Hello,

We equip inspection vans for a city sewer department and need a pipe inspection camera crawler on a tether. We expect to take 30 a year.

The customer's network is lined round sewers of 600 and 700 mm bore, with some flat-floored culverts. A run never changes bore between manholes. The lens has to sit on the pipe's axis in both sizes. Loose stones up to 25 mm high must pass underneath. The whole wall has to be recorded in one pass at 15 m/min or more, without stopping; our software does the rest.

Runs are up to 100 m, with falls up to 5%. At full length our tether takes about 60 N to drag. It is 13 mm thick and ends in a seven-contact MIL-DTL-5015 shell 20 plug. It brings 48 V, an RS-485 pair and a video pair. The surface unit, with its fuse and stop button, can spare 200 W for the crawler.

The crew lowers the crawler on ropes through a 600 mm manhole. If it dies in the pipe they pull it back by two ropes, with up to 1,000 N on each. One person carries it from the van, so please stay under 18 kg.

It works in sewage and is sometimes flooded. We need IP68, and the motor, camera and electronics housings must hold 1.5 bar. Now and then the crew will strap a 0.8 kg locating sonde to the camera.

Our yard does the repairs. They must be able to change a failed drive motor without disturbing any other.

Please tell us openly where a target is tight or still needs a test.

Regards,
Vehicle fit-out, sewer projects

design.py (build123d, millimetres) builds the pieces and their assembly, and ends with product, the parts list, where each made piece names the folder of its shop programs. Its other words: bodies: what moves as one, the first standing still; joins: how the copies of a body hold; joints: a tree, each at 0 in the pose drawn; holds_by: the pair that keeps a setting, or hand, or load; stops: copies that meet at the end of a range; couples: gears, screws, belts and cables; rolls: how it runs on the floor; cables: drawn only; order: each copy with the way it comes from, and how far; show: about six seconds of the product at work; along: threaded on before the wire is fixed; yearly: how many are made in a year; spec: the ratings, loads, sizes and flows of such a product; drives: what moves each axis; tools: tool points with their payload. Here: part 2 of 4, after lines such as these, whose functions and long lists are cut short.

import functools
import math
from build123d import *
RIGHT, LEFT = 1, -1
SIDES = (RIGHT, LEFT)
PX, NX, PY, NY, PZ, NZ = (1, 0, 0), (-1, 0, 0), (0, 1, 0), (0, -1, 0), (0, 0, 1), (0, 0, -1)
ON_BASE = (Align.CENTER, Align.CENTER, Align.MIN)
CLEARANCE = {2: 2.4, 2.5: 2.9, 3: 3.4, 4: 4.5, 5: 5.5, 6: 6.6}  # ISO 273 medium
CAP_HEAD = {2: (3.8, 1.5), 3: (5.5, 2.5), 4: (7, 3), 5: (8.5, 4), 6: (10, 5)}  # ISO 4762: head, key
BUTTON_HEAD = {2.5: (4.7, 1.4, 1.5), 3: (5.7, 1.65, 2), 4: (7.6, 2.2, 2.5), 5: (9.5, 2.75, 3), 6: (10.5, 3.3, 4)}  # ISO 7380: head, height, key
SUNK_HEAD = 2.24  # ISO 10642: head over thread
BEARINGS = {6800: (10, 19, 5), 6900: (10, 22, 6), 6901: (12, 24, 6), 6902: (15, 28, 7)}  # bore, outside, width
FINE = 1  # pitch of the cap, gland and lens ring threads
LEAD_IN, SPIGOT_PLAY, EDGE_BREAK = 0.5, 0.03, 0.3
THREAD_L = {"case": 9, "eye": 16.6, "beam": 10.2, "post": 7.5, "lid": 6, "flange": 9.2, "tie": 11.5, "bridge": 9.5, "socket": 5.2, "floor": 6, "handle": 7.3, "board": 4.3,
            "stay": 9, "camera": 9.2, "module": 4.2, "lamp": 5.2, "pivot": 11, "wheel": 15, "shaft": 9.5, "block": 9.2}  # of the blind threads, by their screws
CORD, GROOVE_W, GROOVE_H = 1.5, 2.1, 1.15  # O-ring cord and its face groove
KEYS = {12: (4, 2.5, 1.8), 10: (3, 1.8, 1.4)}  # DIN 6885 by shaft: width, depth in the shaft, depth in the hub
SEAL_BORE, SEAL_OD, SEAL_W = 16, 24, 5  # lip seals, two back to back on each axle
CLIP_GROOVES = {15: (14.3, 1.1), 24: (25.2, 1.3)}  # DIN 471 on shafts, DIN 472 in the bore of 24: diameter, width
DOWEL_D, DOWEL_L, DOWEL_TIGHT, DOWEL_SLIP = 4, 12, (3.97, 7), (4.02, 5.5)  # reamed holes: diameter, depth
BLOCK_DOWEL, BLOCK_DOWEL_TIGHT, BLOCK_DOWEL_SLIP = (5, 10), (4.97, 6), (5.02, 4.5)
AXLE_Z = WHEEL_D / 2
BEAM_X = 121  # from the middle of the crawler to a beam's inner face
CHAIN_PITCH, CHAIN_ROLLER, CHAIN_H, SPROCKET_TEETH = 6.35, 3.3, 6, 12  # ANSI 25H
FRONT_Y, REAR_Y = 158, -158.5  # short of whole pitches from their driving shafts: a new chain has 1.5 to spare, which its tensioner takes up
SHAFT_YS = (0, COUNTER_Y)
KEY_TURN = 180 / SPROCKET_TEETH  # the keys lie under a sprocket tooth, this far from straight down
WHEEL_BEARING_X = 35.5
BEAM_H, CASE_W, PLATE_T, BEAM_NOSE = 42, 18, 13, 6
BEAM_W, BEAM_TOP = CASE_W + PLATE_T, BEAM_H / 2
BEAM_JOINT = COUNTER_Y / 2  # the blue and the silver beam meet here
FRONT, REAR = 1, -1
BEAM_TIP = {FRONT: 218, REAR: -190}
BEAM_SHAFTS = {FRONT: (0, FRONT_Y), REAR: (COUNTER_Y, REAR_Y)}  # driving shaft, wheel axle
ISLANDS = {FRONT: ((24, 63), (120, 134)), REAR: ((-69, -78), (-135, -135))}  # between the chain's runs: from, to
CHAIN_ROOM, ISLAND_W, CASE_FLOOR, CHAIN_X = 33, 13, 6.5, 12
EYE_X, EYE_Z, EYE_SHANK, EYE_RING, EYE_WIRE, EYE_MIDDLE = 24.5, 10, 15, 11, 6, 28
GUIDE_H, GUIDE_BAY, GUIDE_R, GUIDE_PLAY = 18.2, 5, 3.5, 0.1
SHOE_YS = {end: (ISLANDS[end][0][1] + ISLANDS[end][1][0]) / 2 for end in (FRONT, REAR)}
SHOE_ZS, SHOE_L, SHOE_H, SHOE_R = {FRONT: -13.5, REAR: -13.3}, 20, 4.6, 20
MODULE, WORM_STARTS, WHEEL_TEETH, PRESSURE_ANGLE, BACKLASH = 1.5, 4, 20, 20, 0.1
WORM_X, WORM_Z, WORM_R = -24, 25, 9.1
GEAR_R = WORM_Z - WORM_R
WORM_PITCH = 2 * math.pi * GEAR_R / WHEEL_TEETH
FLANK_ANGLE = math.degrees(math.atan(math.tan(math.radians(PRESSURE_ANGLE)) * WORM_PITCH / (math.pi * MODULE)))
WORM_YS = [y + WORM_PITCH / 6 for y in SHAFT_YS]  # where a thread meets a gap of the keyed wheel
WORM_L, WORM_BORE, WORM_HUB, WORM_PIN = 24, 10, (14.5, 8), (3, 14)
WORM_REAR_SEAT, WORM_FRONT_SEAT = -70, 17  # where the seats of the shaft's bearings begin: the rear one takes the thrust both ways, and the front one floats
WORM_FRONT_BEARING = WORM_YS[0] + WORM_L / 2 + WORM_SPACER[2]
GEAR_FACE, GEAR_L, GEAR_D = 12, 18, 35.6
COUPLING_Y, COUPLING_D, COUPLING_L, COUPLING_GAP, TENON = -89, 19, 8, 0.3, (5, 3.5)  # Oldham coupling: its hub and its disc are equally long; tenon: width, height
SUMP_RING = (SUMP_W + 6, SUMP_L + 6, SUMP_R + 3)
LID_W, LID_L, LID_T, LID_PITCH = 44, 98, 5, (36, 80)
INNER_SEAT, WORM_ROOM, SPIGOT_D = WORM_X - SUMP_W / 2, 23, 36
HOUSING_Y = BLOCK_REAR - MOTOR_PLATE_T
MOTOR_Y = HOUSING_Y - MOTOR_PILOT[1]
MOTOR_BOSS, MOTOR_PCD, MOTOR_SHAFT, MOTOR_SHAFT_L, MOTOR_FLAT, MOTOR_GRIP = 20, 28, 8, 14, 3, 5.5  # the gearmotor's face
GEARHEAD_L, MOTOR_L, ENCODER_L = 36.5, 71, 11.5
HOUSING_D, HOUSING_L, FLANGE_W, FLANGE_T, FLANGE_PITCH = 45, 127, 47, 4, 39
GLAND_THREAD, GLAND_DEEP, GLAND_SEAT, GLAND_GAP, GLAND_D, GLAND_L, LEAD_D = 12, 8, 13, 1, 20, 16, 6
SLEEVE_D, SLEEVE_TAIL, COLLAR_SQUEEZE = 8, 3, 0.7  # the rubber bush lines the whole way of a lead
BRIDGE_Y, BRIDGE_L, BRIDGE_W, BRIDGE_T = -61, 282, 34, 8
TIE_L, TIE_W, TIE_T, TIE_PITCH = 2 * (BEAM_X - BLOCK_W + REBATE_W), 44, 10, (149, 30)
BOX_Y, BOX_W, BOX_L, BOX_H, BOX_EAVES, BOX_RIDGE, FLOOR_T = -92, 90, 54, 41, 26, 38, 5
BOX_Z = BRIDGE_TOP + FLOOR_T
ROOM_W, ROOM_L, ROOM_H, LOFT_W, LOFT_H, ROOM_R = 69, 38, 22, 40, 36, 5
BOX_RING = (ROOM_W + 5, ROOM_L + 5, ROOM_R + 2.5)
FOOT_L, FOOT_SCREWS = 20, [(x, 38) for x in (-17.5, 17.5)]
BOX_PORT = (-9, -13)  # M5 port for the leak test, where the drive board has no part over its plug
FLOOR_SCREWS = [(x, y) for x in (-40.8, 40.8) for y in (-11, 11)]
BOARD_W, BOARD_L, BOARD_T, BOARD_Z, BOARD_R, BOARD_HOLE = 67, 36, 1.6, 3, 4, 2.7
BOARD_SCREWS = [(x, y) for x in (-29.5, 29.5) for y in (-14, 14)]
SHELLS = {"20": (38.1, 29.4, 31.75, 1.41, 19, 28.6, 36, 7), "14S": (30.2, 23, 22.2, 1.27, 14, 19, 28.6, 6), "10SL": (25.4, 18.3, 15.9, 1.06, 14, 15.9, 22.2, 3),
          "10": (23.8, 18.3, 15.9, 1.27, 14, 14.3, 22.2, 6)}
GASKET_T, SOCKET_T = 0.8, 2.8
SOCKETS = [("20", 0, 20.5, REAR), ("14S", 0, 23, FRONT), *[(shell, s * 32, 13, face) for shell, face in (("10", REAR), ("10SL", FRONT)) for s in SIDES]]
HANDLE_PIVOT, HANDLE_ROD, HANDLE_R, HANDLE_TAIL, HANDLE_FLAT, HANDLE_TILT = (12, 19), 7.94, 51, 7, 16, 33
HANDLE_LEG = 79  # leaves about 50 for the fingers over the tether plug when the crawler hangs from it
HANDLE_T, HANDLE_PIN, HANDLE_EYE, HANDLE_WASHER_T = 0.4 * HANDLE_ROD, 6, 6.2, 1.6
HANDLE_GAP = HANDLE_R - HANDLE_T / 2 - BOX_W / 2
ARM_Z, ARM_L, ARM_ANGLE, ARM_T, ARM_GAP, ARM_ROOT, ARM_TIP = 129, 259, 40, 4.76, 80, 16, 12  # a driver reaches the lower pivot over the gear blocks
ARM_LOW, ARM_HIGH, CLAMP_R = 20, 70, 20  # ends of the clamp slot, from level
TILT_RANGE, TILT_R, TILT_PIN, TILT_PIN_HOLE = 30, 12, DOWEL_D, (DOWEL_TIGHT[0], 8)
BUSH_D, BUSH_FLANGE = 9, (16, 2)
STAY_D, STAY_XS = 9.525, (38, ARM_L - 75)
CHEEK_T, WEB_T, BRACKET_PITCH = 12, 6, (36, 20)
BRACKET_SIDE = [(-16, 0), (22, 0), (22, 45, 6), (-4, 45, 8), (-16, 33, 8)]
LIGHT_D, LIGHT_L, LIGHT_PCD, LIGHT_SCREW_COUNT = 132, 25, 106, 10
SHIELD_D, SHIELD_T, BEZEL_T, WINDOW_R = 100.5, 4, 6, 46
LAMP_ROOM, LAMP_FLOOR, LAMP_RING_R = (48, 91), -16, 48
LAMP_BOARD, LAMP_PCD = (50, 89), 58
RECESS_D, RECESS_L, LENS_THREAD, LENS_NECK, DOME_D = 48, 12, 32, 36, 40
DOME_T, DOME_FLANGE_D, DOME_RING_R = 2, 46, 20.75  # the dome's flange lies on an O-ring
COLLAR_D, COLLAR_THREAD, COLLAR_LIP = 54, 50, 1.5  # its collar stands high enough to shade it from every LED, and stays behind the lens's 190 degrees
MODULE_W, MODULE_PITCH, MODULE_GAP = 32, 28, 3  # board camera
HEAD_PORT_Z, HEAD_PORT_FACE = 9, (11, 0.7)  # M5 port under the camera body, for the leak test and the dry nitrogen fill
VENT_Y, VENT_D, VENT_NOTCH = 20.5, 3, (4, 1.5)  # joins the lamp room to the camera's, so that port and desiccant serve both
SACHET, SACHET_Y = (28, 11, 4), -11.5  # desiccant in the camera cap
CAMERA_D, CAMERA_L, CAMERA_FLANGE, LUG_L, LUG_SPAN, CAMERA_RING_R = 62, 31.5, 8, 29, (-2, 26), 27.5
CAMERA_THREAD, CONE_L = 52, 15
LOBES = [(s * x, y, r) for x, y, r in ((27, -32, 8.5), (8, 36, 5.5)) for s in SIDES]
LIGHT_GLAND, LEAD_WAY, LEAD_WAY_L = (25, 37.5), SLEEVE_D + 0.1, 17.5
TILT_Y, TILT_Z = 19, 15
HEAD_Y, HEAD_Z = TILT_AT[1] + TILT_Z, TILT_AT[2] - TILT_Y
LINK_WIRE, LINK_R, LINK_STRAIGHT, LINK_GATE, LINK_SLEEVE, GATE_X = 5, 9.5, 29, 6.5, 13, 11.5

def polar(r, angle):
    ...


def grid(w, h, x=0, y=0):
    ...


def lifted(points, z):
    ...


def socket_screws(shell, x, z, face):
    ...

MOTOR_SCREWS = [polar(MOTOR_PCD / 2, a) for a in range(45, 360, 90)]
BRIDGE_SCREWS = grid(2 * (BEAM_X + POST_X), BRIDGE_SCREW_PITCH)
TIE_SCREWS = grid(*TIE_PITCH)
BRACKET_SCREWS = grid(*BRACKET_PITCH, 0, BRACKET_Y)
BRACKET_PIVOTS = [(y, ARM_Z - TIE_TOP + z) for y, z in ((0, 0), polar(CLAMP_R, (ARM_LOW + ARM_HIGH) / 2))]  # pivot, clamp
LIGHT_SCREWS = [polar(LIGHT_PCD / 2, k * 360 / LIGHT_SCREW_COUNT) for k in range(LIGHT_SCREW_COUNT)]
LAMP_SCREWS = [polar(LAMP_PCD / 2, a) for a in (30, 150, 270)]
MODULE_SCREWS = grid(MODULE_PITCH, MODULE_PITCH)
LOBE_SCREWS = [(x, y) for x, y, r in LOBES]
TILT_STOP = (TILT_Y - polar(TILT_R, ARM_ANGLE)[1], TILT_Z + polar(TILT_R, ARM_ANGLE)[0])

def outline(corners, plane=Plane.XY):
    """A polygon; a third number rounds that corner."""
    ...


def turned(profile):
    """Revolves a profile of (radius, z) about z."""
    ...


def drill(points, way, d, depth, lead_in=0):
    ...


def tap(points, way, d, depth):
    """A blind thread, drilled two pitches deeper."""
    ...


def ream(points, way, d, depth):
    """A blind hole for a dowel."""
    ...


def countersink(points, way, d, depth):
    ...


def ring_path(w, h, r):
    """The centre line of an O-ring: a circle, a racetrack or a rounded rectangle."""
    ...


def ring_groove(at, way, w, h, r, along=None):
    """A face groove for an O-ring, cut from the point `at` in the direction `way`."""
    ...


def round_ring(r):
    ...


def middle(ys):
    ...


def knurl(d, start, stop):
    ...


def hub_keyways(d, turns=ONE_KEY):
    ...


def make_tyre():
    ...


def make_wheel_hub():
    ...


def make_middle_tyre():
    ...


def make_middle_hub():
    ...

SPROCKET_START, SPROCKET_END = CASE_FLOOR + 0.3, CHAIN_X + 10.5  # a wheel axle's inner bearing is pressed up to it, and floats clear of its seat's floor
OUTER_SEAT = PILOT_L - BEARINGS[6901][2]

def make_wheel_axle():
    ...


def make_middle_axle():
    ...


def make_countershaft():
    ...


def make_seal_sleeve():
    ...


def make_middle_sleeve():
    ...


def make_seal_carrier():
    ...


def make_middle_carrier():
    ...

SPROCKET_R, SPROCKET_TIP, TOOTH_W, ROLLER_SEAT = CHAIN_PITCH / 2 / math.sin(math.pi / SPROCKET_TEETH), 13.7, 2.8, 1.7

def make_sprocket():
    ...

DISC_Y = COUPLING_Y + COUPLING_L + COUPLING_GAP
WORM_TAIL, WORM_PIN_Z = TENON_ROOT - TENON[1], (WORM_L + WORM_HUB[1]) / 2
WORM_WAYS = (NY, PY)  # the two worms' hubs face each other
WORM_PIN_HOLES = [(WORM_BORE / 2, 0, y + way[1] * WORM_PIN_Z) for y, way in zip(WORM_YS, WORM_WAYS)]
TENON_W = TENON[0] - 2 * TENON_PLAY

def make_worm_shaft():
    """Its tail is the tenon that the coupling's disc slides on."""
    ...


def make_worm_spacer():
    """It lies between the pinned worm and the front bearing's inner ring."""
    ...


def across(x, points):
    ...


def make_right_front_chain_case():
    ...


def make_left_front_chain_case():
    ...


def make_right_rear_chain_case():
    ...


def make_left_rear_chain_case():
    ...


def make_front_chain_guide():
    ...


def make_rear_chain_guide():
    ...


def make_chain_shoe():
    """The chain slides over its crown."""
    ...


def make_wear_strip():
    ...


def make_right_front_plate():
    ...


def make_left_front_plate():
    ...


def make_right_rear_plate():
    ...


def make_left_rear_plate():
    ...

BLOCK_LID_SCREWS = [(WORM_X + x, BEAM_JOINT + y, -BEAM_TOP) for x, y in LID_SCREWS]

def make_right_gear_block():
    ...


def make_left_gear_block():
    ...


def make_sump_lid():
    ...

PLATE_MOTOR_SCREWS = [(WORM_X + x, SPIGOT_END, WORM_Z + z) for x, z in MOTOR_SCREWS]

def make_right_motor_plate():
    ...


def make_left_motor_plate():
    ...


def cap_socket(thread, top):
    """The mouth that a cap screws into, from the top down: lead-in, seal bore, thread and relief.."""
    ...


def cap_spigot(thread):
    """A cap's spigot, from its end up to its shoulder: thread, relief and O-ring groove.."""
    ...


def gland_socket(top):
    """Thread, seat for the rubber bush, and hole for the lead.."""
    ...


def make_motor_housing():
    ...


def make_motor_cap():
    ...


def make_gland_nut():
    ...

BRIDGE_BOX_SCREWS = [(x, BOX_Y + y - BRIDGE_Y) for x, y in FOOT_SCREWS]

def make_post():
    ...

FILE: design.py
def make_bridge():
    with BuildPart() as bridge:
        with BuildSketch():
            RectangleRounded(BRIDGE_L, BRIDGE_W, 1)
        extrude(amount=-BRIDGE_T)
        countersink(lifted(BRIDGE_SCREWS, 0), NZ, 4, BRIDGE_T)
        drill(lifted(BRIDGE_BOX_SCREWS, 0), NZ, 5, BRIDGE_T)
    return bridge.part


def make_tie_bar():
    with BuildPart() as bar:
        with BuildSketch():
            RectangleRounded(TIE_L, TIE_W, 2)
        extrude(amount=-TIE_T)
        drill(lifted(TIE_SCREWS, 0), NZ, CLEARANCE[5], TIE_T)
        drill(lifted(BRACKET_SCREWS, 0), NZ, 5, TIE_T)
    return bar.part


# ---- Junction box and handle
BOX_FACE = [(-BOX_W / 2, 0), (BOX_W / 2, 0), (BOX_W / 2, BOX_EAVES), (BOX_RIDGE / 2, BOX_H), (-BOX_RIDGE / 2, BOX_H), (-BOX_W / 2, BOX_EAVES)]
SOCKET_BORE, SOCKET_DEEP = {"20": 29, "14S": 19.5, "10SL": 16.5, "10": 15}, 12
BOARD_BOSS = 6


def make_junction_box():
    with BuildPart() as box:
        extrude(outline(BOX_FACE, Plane.XZ), amount=BOX_L / 2, both=True)
        for width, height in ((ROOM_W, ROOM_H), (LOFT_W, LOFT_H)):
            with BuildSketch():
                RectangleRounded(width, ROOM_L, ROOM_R)
            extrude(amount=height, mode=Mode.SUBTRACT)
        ring_groove((0, 0, 0), PZ, *BOX_RING, PX)
        for shell, x, z, face in SOCKETS:
            drill([(x, face * BOX_L / 2, z)], (0, -face, 0), SOCKET_BORE[shell], SOCKET_DEEP)
            tap(socket_screws(shell, x, z, face), (0, -face, 0), 3, THREAD_L["socket"])
        tap(lifted(FLOOR_SCREWS, 0), PZ, 3, THREAD_L["floor"])
        for s in SIDES:
            tap([(s * BOX_W / 2, *HANDLE_PIVOT)], (-s, 0, 0), 4, THREAD_L["handle"])
    return box.part


def make_box_floor():
    with BuildPart() as floor:
        with BuildSketch():
            with Locations((0, FOOT_L / 2)):
                Rectangle(BOX_W, BOX_L + FOOT_L)
        extrude(amount=-FLOOR_T)
        with Locations(*BOARD_SCREWS):
            Cylinder(BOARD_BOSS / 2, BOARD_Z, align=ON_BASE)
        tap(lifted(BOARD_SCREWS, BOARD_Z), NZ, 2.5, THREAD_L["board"])
        countersink(lifted(FLOOR_SCREWS, -FLOOR_T), PZ, 3, FLOOR_T)
        drill(lifted(FOOT_SCREWS, 0), NZ, CLEARANCE[5], FLOOR_T)
        drill([(*BOX_PORT, 0)], NZ, 5, FLOOR_T)
    return floor.part


def make_drive_board():
    with BuildPart() as board:
        with BuildSketch():
            RectangleRounded(BOARD_W, BOARD_L, BOARD_R)
            with Locations(*BOARD_SCREWS):
                Circle(BOARD_HOLE / 2, mode=Mode.SUBTRACT)
        extrude(amount=BOARD_T)
    return board.part


def make_handle():
    """A bail of round rod with its ends hammered flat. It turns about x, and its legs run along y."""
    width, neck = 1.96 * HANDLE_ROD, HANDLE_FLAT - HANDLE_TAIL
    root = neck + 1.2 * HANDLE_ROD
    with BuildPart() as handle:
        with BuildLine():
            Line((HANDLE_R, root), (HANDLE_R, HANDLE_LEG))
            ThreePointArc((HANDLE_R, HANDLE_LEG), (0, HANDLE_LEG + HANDLE_R), (-HANDLE_R, HANDLE_LEG))
            Line((-HANDLE_R, HANDLE_LEG), (-HANDLE_R, root))
        with BuildSketch(Plane((HANDLE_R, root, 0), z_dir=PY)):
            Circle(HANDLE_ROD / 2)
        sweep()
        for s in SIDES:
            with BuildSketch(Plane((s * HANDLE_R, neck, 0), x_dir=PX, z_dir=PY)):
                Rectangle(HANDLE_T, width)
            with BuildSketch(Plane((s * HANDLE_R, root, 0), x_dir=PX, z_dir=PY)):
                Circle(HANDLE_ROD / 2)
            loft()
            with Locations((s * HANDLE_R, neck - HANDLE_FLAT / 2, 0)):
                Box(HANDLE_T, HANDLE_FLAT, width)
        drill([(-2 * HANDLE_R, 0, 0)], PX, HANDLE_EYE, 4 * HANDLE_R)
    return handle.part


WAVE_ROOM = 0.9  # for a wave washer that is 1.6 high when free and 0.5 when flat
HANDLE_PIN_END = HANDLE_GAP + HANDLE_T + WAVE_ROOM
HANDLE_PIN_PROFILE = [(2.1, 0), (5.7, 0), (6, 0.3), (6, HANDLE_GAP), (HANDLE_PIN / 2, HANDLE_GAP), (HANDLE_PIN / 2, HANDLE_PIN_END - 0.3), (HANDLE_PIN / 2 - 0.3, HANDLE_PIN_END), (2.1, HANDLE_PIN_END)]


def make_handle_pivot():
    with BuildPart() as pivot:
        turned(HANDLE_PIN_PROFILE)
    return pivot.part


# ---- Arms
def make_arm_bracket():
    with BuildPart() as bracket:
        extrude(outline(BRACKET_SIDE, Plane.YZ), amount=ARM_GAP / 2, both=True)
        with Locations((0, 0, WEB_T)):
            Box(ARM_GAP - 2 * CHEEK_T, ARM_GAP, ARM_GAP, align=ON_BASE, mode=Mode.SUBTRACT)
        drill(across(-ARM_GAP / 2, BRACKET_PIVOTS), PX, 6, ARM_GAP)
        drill(lifted(BRACKET_SCREWS, 0), PZ, CLEARANCE[5], WEB_T)
    return bracket.part


# Arc slots whose ends stop the lift and the tilt: centre, radius, middle direction, half angle, width.
ARM_SLOTS = [(0, CLAMP_R, 0, (ARM_HIGH - ARM_LOW) / 2 - math.degrees(0.3 / CLAMP_R), CLEARANCE[6]), (ARM_L, TILT_R, 180, TILT_RANGE - math.degrees(0.4 / TILT_R), TILT_PIN + 0.8)]


def make_arm():
    """Seen edge-on only."""
    lean = math.degrees(math.acos((ARM_ROOT - ARM_TIP) / ARM_L))
    (x0, y0), (x1, y1) = polar(ARM_ROOT, lean), polar(ARM_TIP, lean)
    with BuildPart() as arm:
        with BuildSketch():
            with BuildLine():
                ThreePointArc((x0, y0), (-ARM_ROOT, 0), (x0, -y0))
                Line((x0, -y0), (ARM_L + x1, -y1))
                ThreePointArc((ARM_L + x1, -y1), (ARM_L + ARM_TIP, 0), (ARM_L + x1, y1))
                Line((ARM_L + x1, y1), (x0, y0))
            make_face()
            for x, r, way, half, width in ARM_SLOTS:
                with BuildLine(mode=Mode.PRIVATE) as path:
                    CenterArc((x, 0), r, way - half, 2 * half)
                SlotArc(path.edge(), width, mode=Mode.SUBTRACT)
        extrude(amount=ARM_T)
        drill([(0, 0, 0), (ARM_L, 0, 0)], PZ, BUSH_D, ARM_T)
        countersink([(x, 0, ARM_T) for x in STAY_XS], NZ, 4, ARM_T)
    return arm.part


BUSH_PROFILE = [(3.1, 0.3 - ARM_T), (BUSH_D / 2 - 0.33, 0.3 - ARM_T), (BUSH_D / 2 - 0.03, 0.6 - ARM_T), (BUSH_D / 2 - 0.03, 0), (BUSH_FLANGE[0] / 2, 0), (BUSH_FLANGE[0] / 2, BUSH_FLANGE[1] - 0.5),
                (BUSH_FLANGE[0] / 2 - 0.5, BUSH_FLANGE[1]), (3.1, BUSH_FLANGE[1])]  # shorter than the arm is thick, so that the screw clamps
STAY_PROFILE = [(0, 0), (STAY_D / 2 - 0.3, 0), (STAY_D / 2, 0.3), (STAY_D / 2, ARM_GAP - 0.3), (STAY_D / 2 - 0.3, ARM_GAP), (0, ARM_GAP)]


def make_pivot_bush():
    with BuildPart() as bush:
        turned(BUSH_PROFILE)
    return bush.part


def make_arm_stay():
    with BuildPart() as stay:
        turned(STAY_PROFILE)
        tap([(0, 0, 0)], PZ, 4, THREAD_L["stay"])
        tap([(0, 0, ARM_GAP)], NZ, 4, THREAD_L["stay"])
    return stay.part


# ---- Head
LEDGE = SHIELD_T - LIGHT_L
LIGHT_PROFILE = [(RECESS_D / 2, -0.5), (RECESS_D / 2 + 0.5, 0), (LIGHT_D / 2, 0, 9.5), (LIGHT_D / 2, 0.5 - LIGHT_L), (LIGHT_D / 2 - 0.5, -LIGHT_L), (SHIELD_D / 2 + 0.15, -LIGHT_L), (SHIELD_D / 2 + 0.15, LEDGE),
                 (LENS_THREAD / 2, LEDGE), (LENS_THREAD / 2, -RECESS_L), (RECESS_D / 2, -RECESS_L)]
BEZEL_PROFILE = [(WINDOW_R, -LIGHT_L - EDGE_BREAK), (WINDOW_R + EDGE_BREAK, -LIGHT_L), (LIGHT_D / 2 - 1.5, -LIGHT_L), (LIGHT_D / 2 - 1, -LIGHT_L - 0.5), (LIGHT_D / 2 - 1, -LIGHT_L - 4),
                 (LIGHT_D / 2 - 3, -LIGHT_L - BEZEL_T), (49.5, -LIGHT_L - BEZEL_T), (WINDOW_R, -LIGHT_L - 2.5)]
SHIELD_PROFILE = [(LENS_NECK / 2 + 0.1, LEDGE), (SHIELD_D / 2, LEDGE), (SHIELD_D / 2, -LIGHT_L), (LENS_NECK / 2 + 0.4, -LIGHT_L), (LENS_NECK / 2 + 0.1, 0.5 - LIGHT_L)]
DOME_Z = -LIGHT_L - 3.5
CLAMP_Z, LENS_Z = DOME_Z - DOME_T, DOME_Z - 1  # the front of the dome's flange, and the fisheye's shoulder
RING_RIM, DOME_SEAT = CLAMP_Z + 0.2, DOME_FLANGE_D / 2 + 0.15  # the rim stays short of the collar's lip, which bears on the dome alone
LENS_RING_PROFILE = [(13, -RECESS_L - 1), (LENS_THREAD / 2 - 0.7, -RECESS_L - 1), (LENS_THREAD / 2, -RECESS_L - 1.7), (LENS_THREAD / 2, LEDGE + 1.8), (LENS_THREAD / 2 - 0.8, LEDGE + 1.8), (LENS_THREAD / 2 - 0.8, LEDGE - 0.2),
                     (LENS_NECK / 2, LEDGE - 0.2), (LENS_NECK / 2, LEDGE - 1.2), (LENS_NECK / 2 - 1.1, LEDGE - 1.2), (LENS_NECK / 2 - 1.1, LEDGE - 3.2), (LENS_NECK / 2, LEDGE - 3.2), (LENS_NECK / 2, -LIGHT_L),
                     (COLLAR_THREAD / 2 - 0.6, -LIGHT_L), (COLLAR_THREAD / 2, -LIGHT_L - 0.6), (COLLAR_THREAD / 2, RING_RIM + 0.6), (COLLAR_THREAD / 2 - 0.6, RING_RIM), (DOME_SEAT, RING_RIM), (DOME_SEAT, DOME_Z), (13, DOME_Z)]
RING_PINS, RING_PIN_HOLE = [(s * 16, 0, DOME_Z) for s in SIDES], (2.5, 2.5)  # for a pin spanner
COLLAR_BACK, COLLAR_FRONT, COLLAR_RELIEF = -LIGHT_L - 0.3, CLAMP_Z - COLLAR_LIP, 2
COLLAR_KNURL, LIP_R = (COLLAR_FRONT + 1, COLLAR_BACK - 0.5), DOME_D / 2 + 0.3
COLLAR_PROFILE = [(COLLAR_THREAD / 2, COLLAR_BACK), (COLLAR_D / 2 - EDGE_BREAK, COLLAR_BACK), (COLLAR_D / 2, COLLAR_BACK - EDGE_BREAK), (COLLAR_D / 2, COLLAR_FRONT + 0.5), (COLLAR_D / 2 - 0.5, COLLAR_FRONT),
                  (LIP_R + EDGE_BREAK, COLLAR_FRONT), (LIP_R, COLLAR_FRONT + EDGE_BREAK), (LIP_R, CLAMP_Z),
                  (COLLAR_THREAD / 2 + 0.2, CLAMP_Z), (COLLAR_THREAD / 2 + 0.2, CLAMP_Z + COLLAR_RELIEF), (COLLAR_THREAD / 2, CLAMP_Z + COLLAR_RELIEF)]
CAMERA_PROFILE = [(22, -2.5), (RECESS_D / 2 - 0.53, -2.5), (RECESS_D / 2 - 0.03, -2), (RECESS_D / 2 - 0.03, 0), (50.5, 0), (50.5, LUG_L), (CAMERA_D / 2, LUG_L), (CAMERA_D / 2, CAMERA_L - 0.3), (CAMERA_D / 2 - 0.3, CAMERA_L),
                  *cap_socket(CAMERA_THREAD, CAMERA_L), (22, CAMERA_L - 16.5)]
CAMERA_CAP_PROFILE = [(23, -13), *cap_spigot(CAMERA_THREAD), (CAMERA_D / 2 - 0.3, 0), (CAMERA_D / 2, 0.3), (CAMERA_D / 2, 2.5), (GLAND_D / 2 + 1, CONE_L), *gland_socket(CONE_L), (23, CONE_L - GLAND_SEAT - SLEEVE_TAIL)]


def vent_sketch():
    with BuildSketch(Plane.XY.offset(LEDGE)) as sketch:
        with Locations((0, middle((VENT_Y, LAMP_ROOM[0] / 2)))):
            SlotCenterToCenter(LAMP_ROOM[0] / 2 - VENT_Y, VENT_NOTCH[0], 90)
    return sketch.sketch


def make_light_carrier():
    """Its front is."""
    gland = [(*LIGHT_GLAND, 0)]
    with BuildPart() as carrier:
        turned(LIGHT_PROFILE)
        with BuildSketch(Plane.XY.offset(LEDGE)):
            Circle(LAMP_ROOM[1] / 2)
            Circle(LAMP_ROOM[0] / 2, mode=Mode.SUBTRACT)
        extrude(amount=LAMP_FLOOR - LEDGE, mode=Mode.SUBTRACT)
        extrude(vent_sketch(), amount=VENT_NOTCH[1], dir=PZ, mode=Mode.SUBTRACT)
        drill([(0, VENT_Y, LEDGE)], PZ, VENT_D, -RECESS_L - LEDGE)
        ring_groove((0, 0, LEDGE), PZ, *round_ring(LAMP_RING_R))
        ring_groove((0, 0, 0), NZ, *round_ring(CAMERA_RING_R))
        drill(lifted(LIGHT_SCREWS, 0), NZ, CLEARANCE[3], LIGHT_L)
        tap(lifted(LOBE_SCREWS, 0), NZ, 4, THREAD_L["camera"])
        tap(lifted(MODULE_SCREWS, -RECESS_L), NZ, 2, THREAD_L["module"])
        tap(lifted(LAMP_SCREWS, LAMP_FLOOR), PZ, 2.5, THREAD_L["lamp"])
        drill(gland, NZ, GLAND_THREAD, GLAND_DEEP)
        drill(gland, NZ, GLAND_THREAD - FINE, GLAND_SEAT)
        drill(gland, NZ, LEAD_WAY, LEAD_WAY_L)
    return carrier.part


def make_light_bezel():
    with BuildPart() as bezel:
        turned(BEZEL_PROFILE)
        drill(lifted(LIGHT_SCREWS, -LIGHT_L), NZ, 3, BEZEL_T)
    return bezel.part


def make_light_shield():
    with BuildPart() as shield:
        turned(SHIELD_PROFILE)
    return shield.part


def make_lens_ring():
    with BuildPart() as ring:
        turned(LENS_RING_PROFILE)
        ring_groove((0, 0, DOME_Z), PZ, *round_ring(DOME_RING_R))
        drill(RING_PINS, PZ, *RING_PIN_HOLE)
    return ring.part


def make_dome_collar():
    """It screws the dome's flange down on its O-ring, and keeps the LEDs' light off the dome.."""
    with BuildPart() as collar:
        turned(COLLAR_PROFILE)
        knurl(COLLAR_D, *COLLAR_KNURL)
    return collar.part


LAMP_NOTCH = 4.5  # radius of the notch for the light's lead


def make_light_board():
    """. It faces forward, so the head's x is its -x."""
    with BuildPart() as board:
        with BuildSketch():
            Circle(LAMP_BOARD[1] / 2)
            Circle(LAMP_BOARD[0] / 2, mode=Mode.SUBTRACT)
            with Locations(*LAMP_SCREWS):
                Circle(BOARD_HOLE / 2, mode=Mode.SUBTRACT)
            with Locations((-LIGHT_GLAND[0], LIGHT_GLAND[1])):
                Circle(LAMP_NOTCH, mode=Mode.SUBTRACT)
        extrude(amount=BOARD_T)
    return board.part


def camera_sketch(lobes):
    """The barrel with its two lugs, and in the flange with its screw lobes."""
    with BuildSketch() as sketch:
        Circle(CAMERA_D / 2)
        with Locations((0, middle(LUG_SPAN))):
            RectangleRounded(ARM_GAP, LUG_SPAN[1] - LUG_SPAN[0], 2)
        for x, y, r in lobes:
            with Locations((x / 2, y / 2)):
                SlotCenterToCenter(math.hypot(x, y), 2 * r, math.degrees(math.atan2(y, x)))
        offset(amount=3.5)
        offset(amount=-3.5)  # the cutter's radius in the corners
    return sketch.sketch


HEAD_PORT, HEAD_PORT_L = (0, HEAD_PORT_FACE[1] - CAMERA_D / 2, HEAD_PORT_Z), CAMERA_D / 2 - CAMERA_PROFILE[0][0]


def make_camera_body():
    with BuildPart() as body:
        turned(CAMERA_PROFILE)
        for lobes, start, stop in ((LOBES, 0, CAMERA_FLANGE), ([], CAMERA_FLANGE, LUG_L)):
            with BuildSketch(Plane.XY.offset(start)):
                Circle(LIGHT_D / 2)
                add(camera_sketch(lobes), mode=Mode.SUBTRACT)
            extrude(amount=stop - start, mode=Mode.SUBTRACT)
        drill(lifted(LOBE_SCREWS, 0), PZ, CLEARANCE[4], CAMERA_FLANGE)
        drill([HEAD_PORT], NY, *HEAD_PORT_FACE)
        drill([HEAD_PORT], PY, 5, HEAD_PORT_L)
        for s in SIDES:
            tap([(s * ARM_GAP / 2, TILT_Y, TILT_Z)], (-s, 0, 0), 6, THREAD_L["pivot"])
            ream([(s * ARM_GAP / 2, *TILT_STOP)], (-s, 0, 0), *TILT_PIN_HOLE)
    return body.part


def make_camera_cap():
    with BuildPart() as cap:
        turned(CAMERA_CAP_PROFILE)
    return cap.part


# ---- Bought parts
def key_socket(z, across_flats, depth):
    with BuildSketch(Plane.XY.offset(z)) as socket:
        RegularPolygon(across_flats / 2, 6, major_radius=False)
    extrude(socket.sketch, amount=depth, dir=NZ, mode=Mode.SUBTRACT)


def shank(d, length):
    return [(0, -length), (0.38 * d, -length), (d / 2, 0.12 * d - length)]


def make_cap_screw(d, length):
    head, key = CAP_HEAD[d]
    with BuildPart() as screw:
        turned([*shank(d, length), (d / 2, 0), (head / 2, 0), (head / 2, 0.9 * d), (0.45 * head, d), (0, d)])
        key_socket(d, key, 0.55 * d)
    return screw.part


def make_button_screw(d, length):
    head, high, key = BUTTON_HEAD[d]
    with BuildPart() as screw:
        turned([*shank(d, length), (d / 2, 0), (head / 2, 0), (head / 2, 0.15 * high), (0.42 * head, 0.6 * high), (0.23 * head, high), (0, high)])
        key_socket(high, key, 0.6 * high)
    return screw.part


def make_sunk_screw(d, length):
    with BuildPart() as screw:
        turned([*shank(d, length), (d / 2, (1 - SUNK_HEAD) * d / 2), (SUNK_HEAD * d / 2, 0), (0, 0)])
        key_socket(0, BUTTON_HEAD[d][2], 0.44 * d)
    return screw.part


def make_set_screw(d, length):
    with BuildPart() as screw:
        turned([*shank(d, length), (d / 2, 0), (0, 0)])
        key_socket(0, d / 2, d / 2)
    return screw.part


def make_ring(bore, outside, length):
    """Washers, spacers, bushes, pins and bearing rings."""
    with BuildPart() as ring:
        turned([(bore / 2, 0), (outside / 2, 0), (outside / 2, length), (bore / 2, length)])
    return ring.part


def make_dowel(d, length):
    r, lead = d / 2, 0.1 * d
    with BuildPart() as dowel:
        turned([(0, 0), (r - lead, 0), (r, lead), (r, length - lead), (r - lead, length), (0, length)])
    return dowel.part


def make_bearing(number):
    """A sealed and greased ball bearing as its two rings."""
    bore, outside, width = BEARINGS[number]
    split = bore + 0.32 * (outside - bore)
    return make_ring(bore, split, width), make_ring(split + 0.6, outside, width)


def make_o_ring(w, h, r):
    with BuildPart() as ring:
        if w == h:
            Torus(r, CORD / 2)
        else:
            path = ring_path(w, h, r).wire()
            with BuildSketch(Plane(path @ 0, z_dir=path % 0)):
                Circle(CORD / 2)
            sweep(path=path)
    return ring.part


def make_gland_bush():
    """The gland nut squeezes its collar, which seals and grips the lead."""
    lead, sleeve, collar = LEAD_D / 2, SLEEVE_D / 2, (GLAND_THREAD - FINE) / 2
    top, end = GLAND_SEAT - GLAND_DEEP + GLAND_GAP + COLLAR_SQUEEZE, GLAND_SEAT + GLAND_GAP + GLAND_L
    with BuildPart() as bush:
        turned([(lead, -SLEEVE_TAIL), (sleeve, -SLEEVE_TAIL), (sleeve, 0), (collar, 0), (collar, top), (sleeve, top), (sleeve, end), (lead, end)])
    return bush.part

def make_lip_seal():
    """Its back is at z = 0; it holds the pressure that comes from +z."""
    r, h, w = SEAL_BORE / 2, (SEAL_OD - SEAL_BORE) / 2, SEAL_W
    case = [(0.93, 0), (1, 0.1), (1, 0.9), (0.93, 1), (0.76, 1), (0.72, 0.95), (0.72, 0.28)]
    lips = [(0.3, 0.28), (0.25, 0.42), (0.4, 0.62), (0.36, 0.88), (0.23, 0.95), (0, 0.72), (0.2, 0.28), (0, 0.1), (0, 0.04), (0.22, 0)]
    with BuildPart() as seal:
        turned([(r + a * h, b * w) for a, b in case] + [(r + a * w, b * w) for a, b in lips])
    return seal.part


def make_key(d, length):
    with BuildPart() as key:
        with BuildSketch():
            SlotOverall(length, KEYS[d][0])
        extrude(amount=KEYS[d][0])
        chamfer(key.faces().filter_by(Axis.Z).edges(), 0.2)
    return key.part


def make_circlip():
    """DIN 471, as it sits in its groove."""
    floor, back, lug = CLIP_GROOVES[15][0] / 2, 2.2, 3.6
    with BuildPart() as clip:
        with BuildSketch():
            with Locations((0, 0.2 * back)):
                Circle(floor + 0.8 * back)
            with Locations((0, -floor - 0.6)):
                Rectangle(8.4, 2 * lug - 1)
            Circle(floor + lug, mode=Mode.INTERSECT)
            Circle(floor, mode=Mode.SUBTRACT)
            Rectangle(2.4, 4 * floor, align=(Align.CENTER, Align.MAX), mode=Mode.SUBTRACT)
            with Locations((-2.7, -floor - 1.2), (2.7, -floor - 1.2)):
                Circle(0.75, mode=Mode.SUBTRACT)
        extrude(amount=1)
    return clip.part


def make_bore_circlip():
    """DIN 472, as it sits in its groove."""
    floor, back, lug = CLIP_GROOVES[24][0] / 2, 2.6, 4.4
    with BuildPart() as clip:
        with BuildSketch():
            Circle(floor)
            with Locations((0, -0.2 * back)):
                Circle(floor - 0.8 * back, mode=Mode.SUBTRACT)
            with Locations((0, -floor)):
                Rectangle(13, 2 * lug)
            Circle(floor, mode=Mode.INTERSECT)
            Rectangle(5.2, 2 * floor, align=(Align.CENTER, Align.MAX), mode=Mode.SUBTRACT)
            with Locations((-4.5, 3 - floor), (4.5, 3 - floor)):
                Circle(1, mode=Mode.SUBTRACT)
        extrude(amount=1.2)
    return clip.part


def chain_run(end):
    """Pitches from sprocket to sprocket."""
    return round(abs(BEAM_SHAFTS[end][1] - BEAM_SHAFTS[end][0]) / CHAIN_PITCH)


def chain_links(end):
    return 2 * chain_run(end) + SPROCKET_TEETH


def chain_lift(end, y):
    """How far the shoe has raised the lower run: it bends over the crown, and runs straight to each horn."""
    horn, away = abs(ISLANDS[end][1][0] - SHOE_YS[end]), abs(y - SHOE_YS[end])
    sag = CHAIN_PITCH ** 2 / (8 * SHOE_R)  # of a straight link between its pins
    below, bend = SHOE_R - SHOE_H - SHOE_ZS[end], SHOE_R + CHAIN_H / 2 + sag  # the crown's centre, and the circle of the pins round it
    slope = math.asin((SPROCKET_R + sag + bend) / math.hypot(horn, below)) - math.atan2(below, horn)
    height = math.sqrt(bend ** 2 - away ** 2) if away < bend * math.sin(slope) else bend / math.cos(slope) - away * math.tan(slope)
    return max(0, height - below + SPROCKET_R)


def make_chain(end):
    """Closed round its two sprockets; its x and y are the side unit's y and z."""
    (rear, front), run = sorted(BEAM_SHAFTS[end]), chain_run(end)
    ys = [rear + k * (front - rear) / run for k in range(run + 1)]
    wrap = [Vector(*polar(SPROCKET_R, 90 - k * 360 / SPROCKET_TEETH)) for k in range(1, SPROCKET_TEETH // 2)]
    pins = [*[Vector(y, SPROCKET_R) for y in ys], *[Vector(front, 0) + p for p in wrap], *[Vector(y, chain_lift(end, y) - SPROCKET_R) for y in reversed(ys)], *[Vector(rear, 0) - p for p in wrap]]
    links = [Location((p + q) / 2, math.degrees(math.atan2(q.Y - p.Y, q.X - p.X))) for p, q in zip(pins, pins[1:] + pins[:1])]
    with BuildPart() as chain:
        for places, z in ((links[::2], 1.6), (links[::2], -2.6), (links[1::2], 2.7), (links[1::2], -3.7)):
            with BuildSketch(Plane.XY.offset(z)):
                with Locations(*places):
                    SlotCenterToCenter(CHAIN_PITCH, CHAIN_H)
            extrude(amount=1)
        with Locations(*pins):
            Cylinder(CHAIN_ROLLER / 2, 3.2)
            Cylinder(2.3 / 2, 9)
    return chain.part


WORM_TIP, WORM_ROOT, WORM_LEAD = WORM_R + MODULE, WORM_R - 1.2 * MODULE, WORM_STARTS * WORM_PITCH


def half_thread(r):
    """Half the width of the worm's thread at a radius."""
    return WORM_PITCH / 4 + (WORM_R - r) * math.tan(math.radians(FLANK_ANGLE))


def make_worm():
    """Case-hardened, with ground flanks; its hub is pinned to the shaft."""
    half = [(r, WORM_PITCH / 2 - half_thread(r)) for r in (WORM_ROOT, WORM_TIP + 0.2)]
    groove = sweep(outline([(r, -z) for r, z in half] + half[::-1], Plane.XZ), Helix(WORM_LEAD, WORM_LEAD, WORM_R), is_frenet=True)
    end, hub, turns = WORM_L / 2, WORM_HUB[0] / 2, math.ceil(WORM_L / 2 / WORM_PITCH)
    with BuildPart() as worm:
        turned([(WORM_BORE / 2, -end), (WORM_TIP - MODULE, -end), (WORM_TIP, 1 - end), (WORM_TIP, end - 1), (WORM_TIP - MODULE, end), (hub, end), (hub, end + WORM_HUB[1]), (WORM_BORE / 2, end + WORM_HUB[1])])
        for k in range(-turns - WORM_STARTS, turns + 1):
            add(Pos(0, 0, k * WORM_PITCH) * groove, mode=Mode.SUBTRACT, clean=False)
        drill([(hub, 0, WORM_PIN_Z)], NX, WORM_PIN[0], 2 * hub)
    return worm.part


def wheel_gap(z):
    """The room between two teeth of a worm wheel, at z from its middle plane: what the worm's thread sweeps out there."""
    top, steps = WORM_TIP + 0.2 * MODULE, 8
    radii = [top - k * (top - WORM_ROOT) / 60 for k in range(61)]
    rack = [(WORM_Z - math.sqrt(r * r - z * z), WORM_LEAD * math.asin(z / r) / math.tau, half_thread(r) + BACKLASH / 2) for r in radii]  # height, middle, half width

    def flank(r, side):
        passes = [(way * math.sqrt(max(r * r - high * high, 0)), side * mid + half) for high, mid, half in rack if high <= r for way in (-1, 1)]
        return polar(r, 180 / WHEEL_TEETH + side * math.degrees(max(math.asin(u / r) + (edge - u) / GEAR_R for u, edge in passes)))

    root = rack[0][0]
    sides = [[flank(root + (k / steps) ** 1.5 * (GEAR_D / 2 + 0.3 - root), side) for k in range(steps + 1)] for side in (-1, 1)]
    with BuildSketch(Plane.XY.offset(z)) as gap:
        with BuildLine():
            for points in sides:
                Spline(*points)
            for k in (0, -1):
                Line(sides[0][k], sides[1][k])
        make_face()
    return gap.sketch


def make_worm_wheel():
    """Its throat wraps round the worm, so that each tooth bears along a line. It is ordered with this bore, keyway and collar."""
    face, end = GEAR_FACE / 2, GEAR_L / 2
    gap = loft([wheel_gap(k * (face + 0.2) / 2) for k in range(-2, 3)])
    with BuildPart() as wheel:
        with BuildSketch(Plane.XZ):
            add(outline([(5, -end - 0.7), (5.3, -end - 1), (6.2, -end - 1), (6.2, -end), (10, -end), (10, -face), (GEAR_D / 2, -face), (GEAR_D / 2, face), (10, face), (10, end), (5.3, end), (5, end - 0.3)]))
            with Locations((WORM_Z, 0)):
                Circle(WORM_R - MODULE, mode=Mode.SUBTRACT)
        revolve(axis=Axis.Z)
        with PolarLocations(0, WHEEL_TEETH):
            add(gap, mode=Mode.SUBTRACT)
        hub_keyways(10)
    return wheel.part


def make_spring_pin():
    d, length = WORM_PIN
    with BuildPart() as pin:
        with BuildSketch():
            Circle(d / 2)
            Circle(0.3 * d, mode=Mode.SUBTRACT)
            Rectangle(d, 0.3, align=(Align.MIN, Align.CENTER), mode=Mode.SUBTRACT)
        extrude(amount=length / 2, both=True)
    return pin.part


def motor_shaft_sketch():
    """Round, with one flat."""
    with BuildSketch() as sketch:
        Circle(MOTOR_SHAFT / 2)
        with Locations((MOTOR_FLAT, 0)):
            Rectangle(MOTOR_SHAFT, MOTOR_SHAFT, align=(Align.MIN, Align.CENTER), mode=Mode.SUBTRACT)
    return sketch.sketch


def make_coupling_hub():
    """The flat in its bore carries the torque; the set screw only keeps it in place."""
    with BuildPart() as hub:
        Cylinder(COUPLING_D / 2, COUPLING_L, align=ON_BASE)
        with BuildSketch(Plane.XY.offset(COUPLING_L)):
            Circle(COUPLING_D / 2)
            Rectangle(TENON_W, 2 * COUPLING_D, mode=Mode.INTERSECT)
        extrude(amount=TENON[1])
        extrude(motor_shaft_sketch(), amount=2 * COUPLING_L, dir=PZ, mode=Mode.SUBTRACT)
        drill([(COUPLING_D / 2, 0, COUPLING_L / 2)], NX, 4, COUPLING_D / 2)
    return hub.part


def make_coupling_disc():
    """It slides on two crossed tenons, so that the gearhead's shaft takes neither side load nor thrust."""
    with BuildPart() as disc:
        turned([(MOTOR_SHAFT / 2 + 0.5, 0), (COUPLING_D / 2, 0), (COUPLING_D / 2, COUPLING_L), (MOTOR_SHAFT / 2 + 0.5, COUPLING_L)])
        for z, turn in ((0, 90), (COUPLING_L, 0)):
            with Locations((0, 0, z)):
                Box(2 * COUPLING_D, TENON[0], 2 * TENON[1], rotation=(0, 0, turn), mode=Mode.SUBTRACT)
    return disc.part


MOTOR_END = -GEARHEAD_L - MOTOR_L


def make_gearhead():
    with BuildPart() as head:
        turned([(0, -GEARHEAD_L), (18, -GEARHEAD_L), (18, -0.4), (17.6, 0), (MOTOR_BOSS / 2, 0), (MOTOR_BOSS / 2, 2), (MOTOR_SHAFT / 2 + 0.1, 2), (MOTOR_SHAFT / 2 + 0.1, -7), (0, -7)])
        drill(lifted(MOTOR_SCREWS, 0), NZ, 3, 7)
    return head.part


def make_motor():
    with BuildPart() as motor:
        turned([(0, MOTOR_END), (17.5, MOTOR_END, 1), (17.5, -GEARHEAD_L), (0, -GEARHEAD_L)])
    return motor.part


def make_encoder():
    with BuildPart() as encoder:
        turned([(0, MOTOR_END - ENCODER_L), (16, MOTOR_END - ENCODER_L, 1.5), (16, MOTOR_END), (0, MOTOR_END)])
        with Locations((0, 0, MOTOR_END - ENCODER_L - 2)):
            Box(15, 6, 4)  # six-way plug: motor and Hall signals
    return encoder.part


def make_motor_shaft():
    with BuildPart() as shaft:
        turned([(0, -7), (MOTOR_SHAFT / 2, -7), (MOTOR_SHAFT / 2, 2.3), (0, 2.3)])
        extrude(motor_shaft_sketch(), amount=MOTOR_SHAFT_L, dir=PZ)
    return shaft.part


SOCKET_FACE = GASKET_T + SOCKET_T


def make_socket_gasket(shell):
    flange, pitch, _, _, _, rear, _, _ = SHELLS[shell]
    with BuildPart() as gasket:
        with BuildSketch(Plane.XY.offset(-0.1)):
            RectangleRounded(flange, flange, 3)
            Circle(rear / 2 + 0.3, mode=Mode.SUBTRACT)
            with Locations(*grid(pitch, pitch)):
                Circle(1.6, mode=Mode.SUBTRACT)
        extrude(amount=GASKET_T + 0.2)
    return gasket.part


def make_socket(shell):
    """Box socket: the panel's face is z = 0."""
    flange, pitch, thread, _, barrel, rear, _, contacts = SHELLS[shell]
    with BuildPart() as socket:
        with BuildSketch(Plane.XY.offset(GASKET_T)):
            RectangleRounded(flange, flange, 3)
            with Locations(*grid(pitch, pitch)):
                Circle(1.6, mode=Mode.SUBTRACT)
        extrude(amount=SOCKET_T)
        turned([(0, -6), (rear / 2, -6), (rear / 2, GASKET_T), (thread / 2, GASKET_T + 0.5), (thread / 2, SOCKET_FACE + barrel), (thread / 2 - 2, SOCKET_FACE + barrel), (thread / 2 - 2, SOCKET_FACE + 5), (0, SOCKET_FACE + 5)])
        with Locations((0, 0, -9)):
            with PolarLocations(rear / 5, contacts):
                Cylinder(0.8, 3, align=ON_BASE)  # solder cups
    return socket.part


def coupling_nut(shell):
    """Profile of a plug or cap, from the axis round its nut."""
    _, _, thread, _, barrel, _, nut, _ = SHELLS[shell]
    top = SOCKET_FACE + barrel
    return [(0, SOCKET_FACE + 5.5), (thread / 2 - 2.2, SOCKET_FACE + 5.5), (thread / 2 - 2.2, top), (thread / 2, top), (thread / 2, 7), (nut / 2 - 1, 7), (nut / 2 - 1, 11), (nut / 2, 12), (nut / 2, top + 3), (nut / 2 - 1.5, top + 4.5)]


def flutes(shell):
    with BuildSketch(Plane.XY.offset(12)) as sketch:
        with PolarLocations(SHELLS[shell][6] / 2 + 0.3, 2 * int(shell[:2])):
            Circle(0.9)
    extrude(sketch.sketch, amount=SHELLS[shell][4] - 4, dir=PZ, mode=Mode.SUBTRACT)


PLUG_L, BOOT_L = 52, 20


def make_plug(shell):
    """Straight plug with its coupling nut and back shell; the smaller ones end in a saddle clamp."""
    top, r = SOCKET_FACE + SHELLS[shell][4] + 4.5, SHELLS[shell][6] / 2
    neck = [(r - 2.5, top), (r - 2.5, top + 11), (r - 1, top + 12), (r - 1, top + 20), (r - 2.5, top + 21.5)]
    with BuildPart() as plug:
        turned([*coupling_nut(shell), *neck, (r - 2.5 if shell == "20" else 6, PLUG_L - 2), (r - 2.5 if shell == "20" else 6, PLUG_L), (0, PLUG_L)])
        flutes(shell)
        if shell == "20":
            with Locations(Location((0, r - 2.5, top + 4), (90, 0, 0))):
                Cylinder(2.5, 4)  # the screw that locks the back shell
        else:
            with Locations((0, 0, PLUG_L - 4)):
                Box(2 * r + 2, 7, 7)
                with Locations(Location((r - 2.5, 0, 0), (90, 0, 0)), Location((2.5 - r, 0, 0), (90, 0, 0))):
                    Cylinder(2.4, 12)  # clamp screws
    return plug.part


def make_socket_cap():
    with BuildPart() as cap:
        turned([*coupling_nut("10SL"), (0, SOCKET_FACE + SHELLS["10SL"][4] + 4.5)])
        flutes("10SL")
    return cap.part


TETHER_D = 13


def make_boot():
    with BuildPart() as boot:
        turned([(15.5, PLUG_L - 3.5), (17.5, PLUG_L - 3.5), (17.5, PLUG_L + 7, 6), (9, PLUG_L + BOOT_L), (TETHER_D / 2, PLUG_L + BOOT_L), (TETHER_D / 2, PLUG_L), (15.5, PLUG_L)])
    return boot.part


def make_eye():
    with BuildPart() as eye:
        turned([*shank(6, EYE_SHANK), (3, 0), (5, 0), (5, 2.5), (3.2, 6), (2.9, EYE_MIDDLE - EYE_RING), (0, EYE_MIDDLE - EYE_RING)])
        with Locations(Location((0, 0, EYE_MIDDLE), (90, 0, 0))):
            Torus(EYE_RING, EYE_WIRE / 2)
    return eye.part


def make_quick_link():
    """The middle of one bow is the origin; it runs along +x."""
    with BuildPart() as link:
        path = ring_path(LINK_STRAIGHT + 2 * LINK_R, 2 * LINK_R, LINK_R).wire().moved(Pos(LINK_STRAIGHT / 2, 0))
        with BuildSketch(Plane(path @ 0, z_dir=path % 0)):
            Circle(LINK_WIRE / 2)
        sweep(path=path)
        with Locations((GATE_X, LINK_R, 0)):
            Box(LINK_GATE, 2 * LINK_WIRE, 2 * LINK_WIRE, mode=Mode.SUBTRACT)
    return link.part


def make_link_sleeve():
    with BuildPart() as sleeve:
        with BuildSketch():
            RegularPolygon(4, 6, major_radius=False)
            Circle(LINK_WIRE / 2, mode=Mode.SUBTRACT)
        extrude(amount=LINK_SLEEVE / 2, both=True)
    return sleeve.part


def make_cable_tie(bundle):
    with BuildPart() as tie:
        turned([(bundle / 2, -2.4), (bundle / 2 + 1.3, -2.4), (bundle / 2 + 1.3, 2.4), (bundle / 2, 2.4)])
        with Locations((bundle / 2 + 3.3, 0, 0)):
            Box(5.6, 8, 8)
    return tie.part


MODULE_Z = MODULE_GAP - RECESS_L  # front of the camera's board


def make_camera_module():
    with BuildPart() as module:
        with BuildSketch(Plane.XY.offset(MODULE_Z)):
            RectangleRounded(MODULE_W, MODULE_W, 2)
            with Locations(*MODULE_SCREWS):
                Circle(1.1, mode=Mode.SUBTRACT)
        extrude(amount=BOARD_T)
        with Locations((0, 0, MODULE_Z - 4)):
            Box(17, 17, 8)  # lens holder
        with Locations((0, 0, MODULE_Z + BOARD_T + 2.5)):
            Box(10, 5, 5)  # plug: 12 V and video
        turned([(0, MODULE_Z - 8), (7, MODULE_Z - 8), (7, LENS_Z + 4), (11.5, LENS_Z + 1), (11.5, LENS_Z - 4), (10, LENS_Z - 4), (6, LENS_Z - 7.5, 10), (0, LENS_Z - 7.5)])  # M12 fisheye lens
    return module.part


def make_dome():
    """It stands foremost, and so is of hard-coated polycarbonate, which takes a knock.."""
    with BuildPart() as dome:
        with Locations((0, 0, DOME_Z)):
            Sphere(DOME_D / 2)
            Cylinder(DOME_FLANGE_D / 2, 2 * DOME_T)
            Sphere(DOME_D / 2 - DOME_T, mode=Mode.SUBTRACT)
        split(bisect_by=Plane.XY.offset(DOME_Z), keep=Keep.BOTTOM)
    return dome.part


def make_desiccant():
    """Its sticky back is z = 0.."""
    with BuildPart() as sachet:
        Box(*SACHET, align=ON_BASE)
        fillet(sachet.edges().group_by(Axis.Z)[-1], SACHET[2] / 2)
    return sachet.part


# ---- Places
ENDS = (FRONT, REAR)
BOX = Location((0, BOX_Y, BOX_Z))
HEAD = Plane((0, HEAD_Y, HEAD_Z), x_dir=PX, z_dir=NY).location
ARM_WAY = (0, *polar(1, ARM_ANGLE))
HANDLE_AT = (0, BOX_Y + HANDLE_PIVOT[0], BOX_Z + HANDLE_PIVOT[1])
SUNK = GROOVE_H / 2  # an O-ring's middle lies this deep in its groove
LINK_LIE = {RIGHT: (36, 58), LEFT: (42, 18)}  # how the quick links hang: degrees down, degrees inward


def at(point, way=PZ, x_dir=None):
    return Plane(point, x_dir=x_dir, z_dir=way).location


def side_point(s, point):
    return s * (BEAM_X + point[0]), point[1], AXLE_Z + point[2]


def on_side(s, point=(0, 0, 0), way=None, x_dir=None):
    """A place in the right or the left side unit."""
    return at(side_point(s, point), (s * way[0], *way[1:]), x_dir) if way else Location(side_point(s, point))


def on_shaft(s, y, x=0, way=PX):
    down, ahead = polar(1, KEY_TURN)
    return on_side(s, (x, y, 0), way, (0, ahead, -down))


def on_worm(s, y, way=PY):
    return on_side(s, (WORM_X, y, WORM_Z), way, PZ)


def in_case(s, x):
    """For a chain or a guide, which is alike on both faces: its z runs to the right on both sides."""
    return at(side_point(s, (x, 0, 0)), PX, PY)


def on_arm(s, along=0, out=0):
    return at((s * ARM_GAP / 2, 0, ARM_Z), (s, 0, 0), ARM_WAY) * Pos(along, 0, out)


def on_box(k):
    _, x, z, face = SOCKETS[k]
    return BOX * at((x, face * BOX_L / 2, z), (0, face, 0), PX)


def on_handle(s, out):
    return at((s * (BOX_W / 2 + out), *HANDLE_AT[1:]), (s, 0, 0))


def on_link(s):
    down, inward = LINK_LIE[s]
    pull = -Vector(0, *polar(1, down))
    centre = Vector(side_point(s, (EYE_X, BEAM_TIP[REAR] - EYE_MIDDLE, EYE_Z))) + pull * (EYE_RING - (EYE_WIRE + LINK_WIRE) / 2 - 0.03 + LINK_R)
    return at(centre, Vector(PX).cross(pull) * -1, pull * polar(1, inward)[0] + Vector(NX) * s * polar(1, inward)[1])


WHEEL_YS = (FRONT_Y, REAR_Y)
SPROCKET_YS = (*WHEEL_YS, *SHAFT_YS)
GLANDS = [HEAD * Pos(0, 0, CAMERA_L + CONE_L), HEAD * Pos(*LIGHT_GLAND, 0)]  # camera, light
CAP_Y = HOUSING_Y - HOUSING_L
COIL_TOP, COIL_DOWN = Vector(8, -226, 182), Vector(0.2, -0.55, -0.82).normalized()  # where the spare lead hangs, and which way
TIE_BITE = 0.5  # a tie's bore is drawn this much narrower than its leads, so it bites into the jacket
TIES = [(COIL_TOP, PX, 24), (Vector(56, -222, 164), (0.85, -0.35, -0.4), 2 * LEAD_D - TIE_BITE), ((42, -248, 163), (0.6, -0.4, -0.7), LEAD_D - TIE_BITE)]  # place, way, bundle

if __name__ == "__main__":
    tyre, wheel_hub, middle_tyre, middle_hub = make_tyre(), make_wheel_hub(), make_middle_tyre(), make_middle_hub()
    wheel_axle, middle_axle, countershaft, sprocket = make_wheel_axle(), make_middle_axle(), make_countershaft(), make_sprocket()
    worm, worm_wheel, seal_carrier, middle_carrier = make_worm(), make_worm_wheel(), make_seal_carrier(), make_middle_carrier()
    worm_shaft, spring_pin, coupling_hub, coupling_disc = make_worm_shaft(), make_spring_pin(), make_coupling_hub(), make_coupling_disc()
    seal_sleeve, middle_sleeve, lip_seal, bore_circlip = make_seal_sleeve(), make_middle_sleeve(), make_lip_seal(), make_bore_circlip()
    front_guide, rear_guide, shoe, wear_strip = make_front_chain_guide(), make_rear_chain_guide(), make_chain_shoe(), make_wear_strip()
    sump_lid, post, worm_spacer, circlip = make_sump_lid(), make_post(), make_worm_spacer(), make_circlip()
    housing, motor_cap, gland_nut = make_motor_housing(), make_motor_cap(), make_gland_nut()
    arm, bush, stay, handle_pivot = make_arm(), make_pivot_bush(), make_arm_stay(), make_handle_pivot()
    cap_screw, button_screw, sunk_screw, set_screw = map(functools.cache, (make_cap_screw, make_button_screw, make_sunk_screw, make_set_screw))
    ring, o_ring, bearing, key, chain = map(functools.cache, (make_ring, make_o_ring, make_bearing, make_key, make_chain))
    gasket, socket, plug, cable_tie = map(functools.cache, (make_socket_gasket, make_socket, make_plug, make_cable_tie))
    gearhead, motor, encoder, motor_shaft = make_gearhead(), make_motor(), make_encoder(), make_motor_shaft()
    eye, quick_link, link_sleeve = make_eye(), make_quick_link(), make_link_sleeve()
    gland_bush, dowel, block_dowel = make_gland_bush(), make_dowel(DOWEL_D, DOWEL_L), make_dowel(*BLOCK_DOWEL)
    small_seats = [(y, SPROCKET_START - BEARINGS[6800][2]) for y in WHEEL_YS] + [(y, INNER_SEAT - BEARINGS[6800][2]) for y in SHAFT_YS]
    large_seats = [(y, WHEEL_BEARING_X) for y in WHEEL_YS] + [(y, OUTER_SEAT) for y in SHAFT_YS]
    axles = [(FRONT_Y, 12), (REAR_Y, 12), (0, 10)]
    guide_x = {RIGHT: CASE_FLOOR + GUIDE_PLAY, LEFT: CASE_W - GUIDE_PLAY}

    def keys(d, z, length, turns):
        return [Rot(0, 0, turn) * at((d / 2 - KEYS[d][1], 0, z), PX, PZ) * key(d, length) for turn in turns]

    assembly = Compound(children=[
        on_side(RIGHT) * make_right_gear_block(),  # Right gear block-1
        on_side(LEFT) * make_left_gear_block(),  # Left gear block-1
        on_side(RIGHT) * make_right_motor_plate(),  # Right motor plate-1
        on_side(LEFT) * make_left_motor_plate(),  # Left motor plate-1
        on_side(RIGHT) * make_right_front_plate(),  # Right front plate-1
        on_side(LEFT) * make_left_front_plate(),  # Left front plate-1
        on_side(RIGHT) * make_right_rear_plate(),  # Right rear plate-1
        on_side(LEFT) * make_left_rear_plate(),  # Left rear plate-1
        on_side(RIGHT) * make_right_front_chain_case(),  # Right front chain case-1
        on_side(LEFT) * make_left_front_chain_case(),  # Left front chain case-1
        on_side(RIGHT) * make_right_rear_chain_case(),  # Right rear chain case-1
        on_side(LEFT) * make_left_rear_chain_case(),  # Left rear chain case-1
        *[on_side(s, (WORM_X, BEAM_JOINT, -BEAM_TOP)) * sump_lid for s in SIDES],  # Sump lid
        *[on_side(s, (WORM_X, BEAM_JOINT, SUNK - BEAM_TOP)) * o_ring(*SUMP_RING) for s in SIDES],  # Sump O-ring
        *[on_side(s, (x, y, z - LID_T), NZ) * cap_screw(3, 10) for s in SIDES for x, y, z in BLOCK_LID_SCREWS],  # Lid screw
        *[on_side(s, (WORM_X, BEAM_JOINT, -BEAM_TOP - LID_T), NZ) * ring(5.1, 9, 1) for s in SIDES],  # Port seal
        *[on_side(s, (WORM_X, BEAM_JOINT, -BEAM_TOP - LID_T - 1), NZ) * button_screw(5, 6) for s in SIDES],  # Port screw
        *[on_worm(s, MOTOR_Y) * gearhead for s in SIDES],  # Gearhead
        *[on_worm(s, MOTOR_Y) * motor for s in SIDES],  # Motor
        *[on_worm(s, MOTOR_Y) * encoder for s in SIDES],  # Encoder
        *[on_worm(s, MOTOR_Y) * motor_shaft for s in SIDES],  # Motor shaft
        *[on_side(s, (x, MOTOR_Y + MOTOR_GRIP, z), PY) * cap_screw(3, 10) for s in SIDES for x, y, z in PLATE_MOTOR_SCREWS],  # Motor screw
        *[on_worm(s, COUPLING_Y) * coupling_hub for s in SIDES],  # Coupling hub
        *[on_worm(s, COUPLING_Y) * at((MOTOR_FLAT + 5, 0, COUPLING_L / 2), PX) * set_screw(4, 5) for s in SIDES],  # Worm set screw
        *[on_worm(s, DISC_Y) * coupling_disc for s in SIDES],  # Coupling disc
        *[on_worm(s, 0) * worm_shaft for s in SIDES],  # Worm shaft
        *[on_worm(s, y, way) * worm for s in SIDES for y, way in zip(WORM_YS, WORM_WAYS)],  # Worm
        *[on_worm(s, y) * Rot(0, 90, 0) * spring_pin for s in SIDES for _, _, y in WORM_PIN_HOLES],  # Worm pin
        *[on_worm(s, WORM_REAR_SEAT, NY) * circlip for s in SIDES],  # Worm circlip
        *[on_worm(s, WORM_YS[0] + WORM_L / 2) * worm_spacer for s in SIDES],  # Worm spacer
        *[on_worm(s, WORM_REAR_SEAT) * bearing(6902)[0] for s in SIDES],  # Rear worm bearing inner
        *[on_worm(s, WORM_REAR_SEAT) * bearing(6902)[1] for s in SIDES],  # Rear worm bearing outer
        *[on_worm(s, WORM_FRONT_BEARING) * bearing(6900)[0] for s in SIDES],  # Front worm bearing inner
        *[on_worm(s, WORM_FRONT_BEARING) * bearing(6900)[1] for s in SIDES],  # Front worm bearing outer
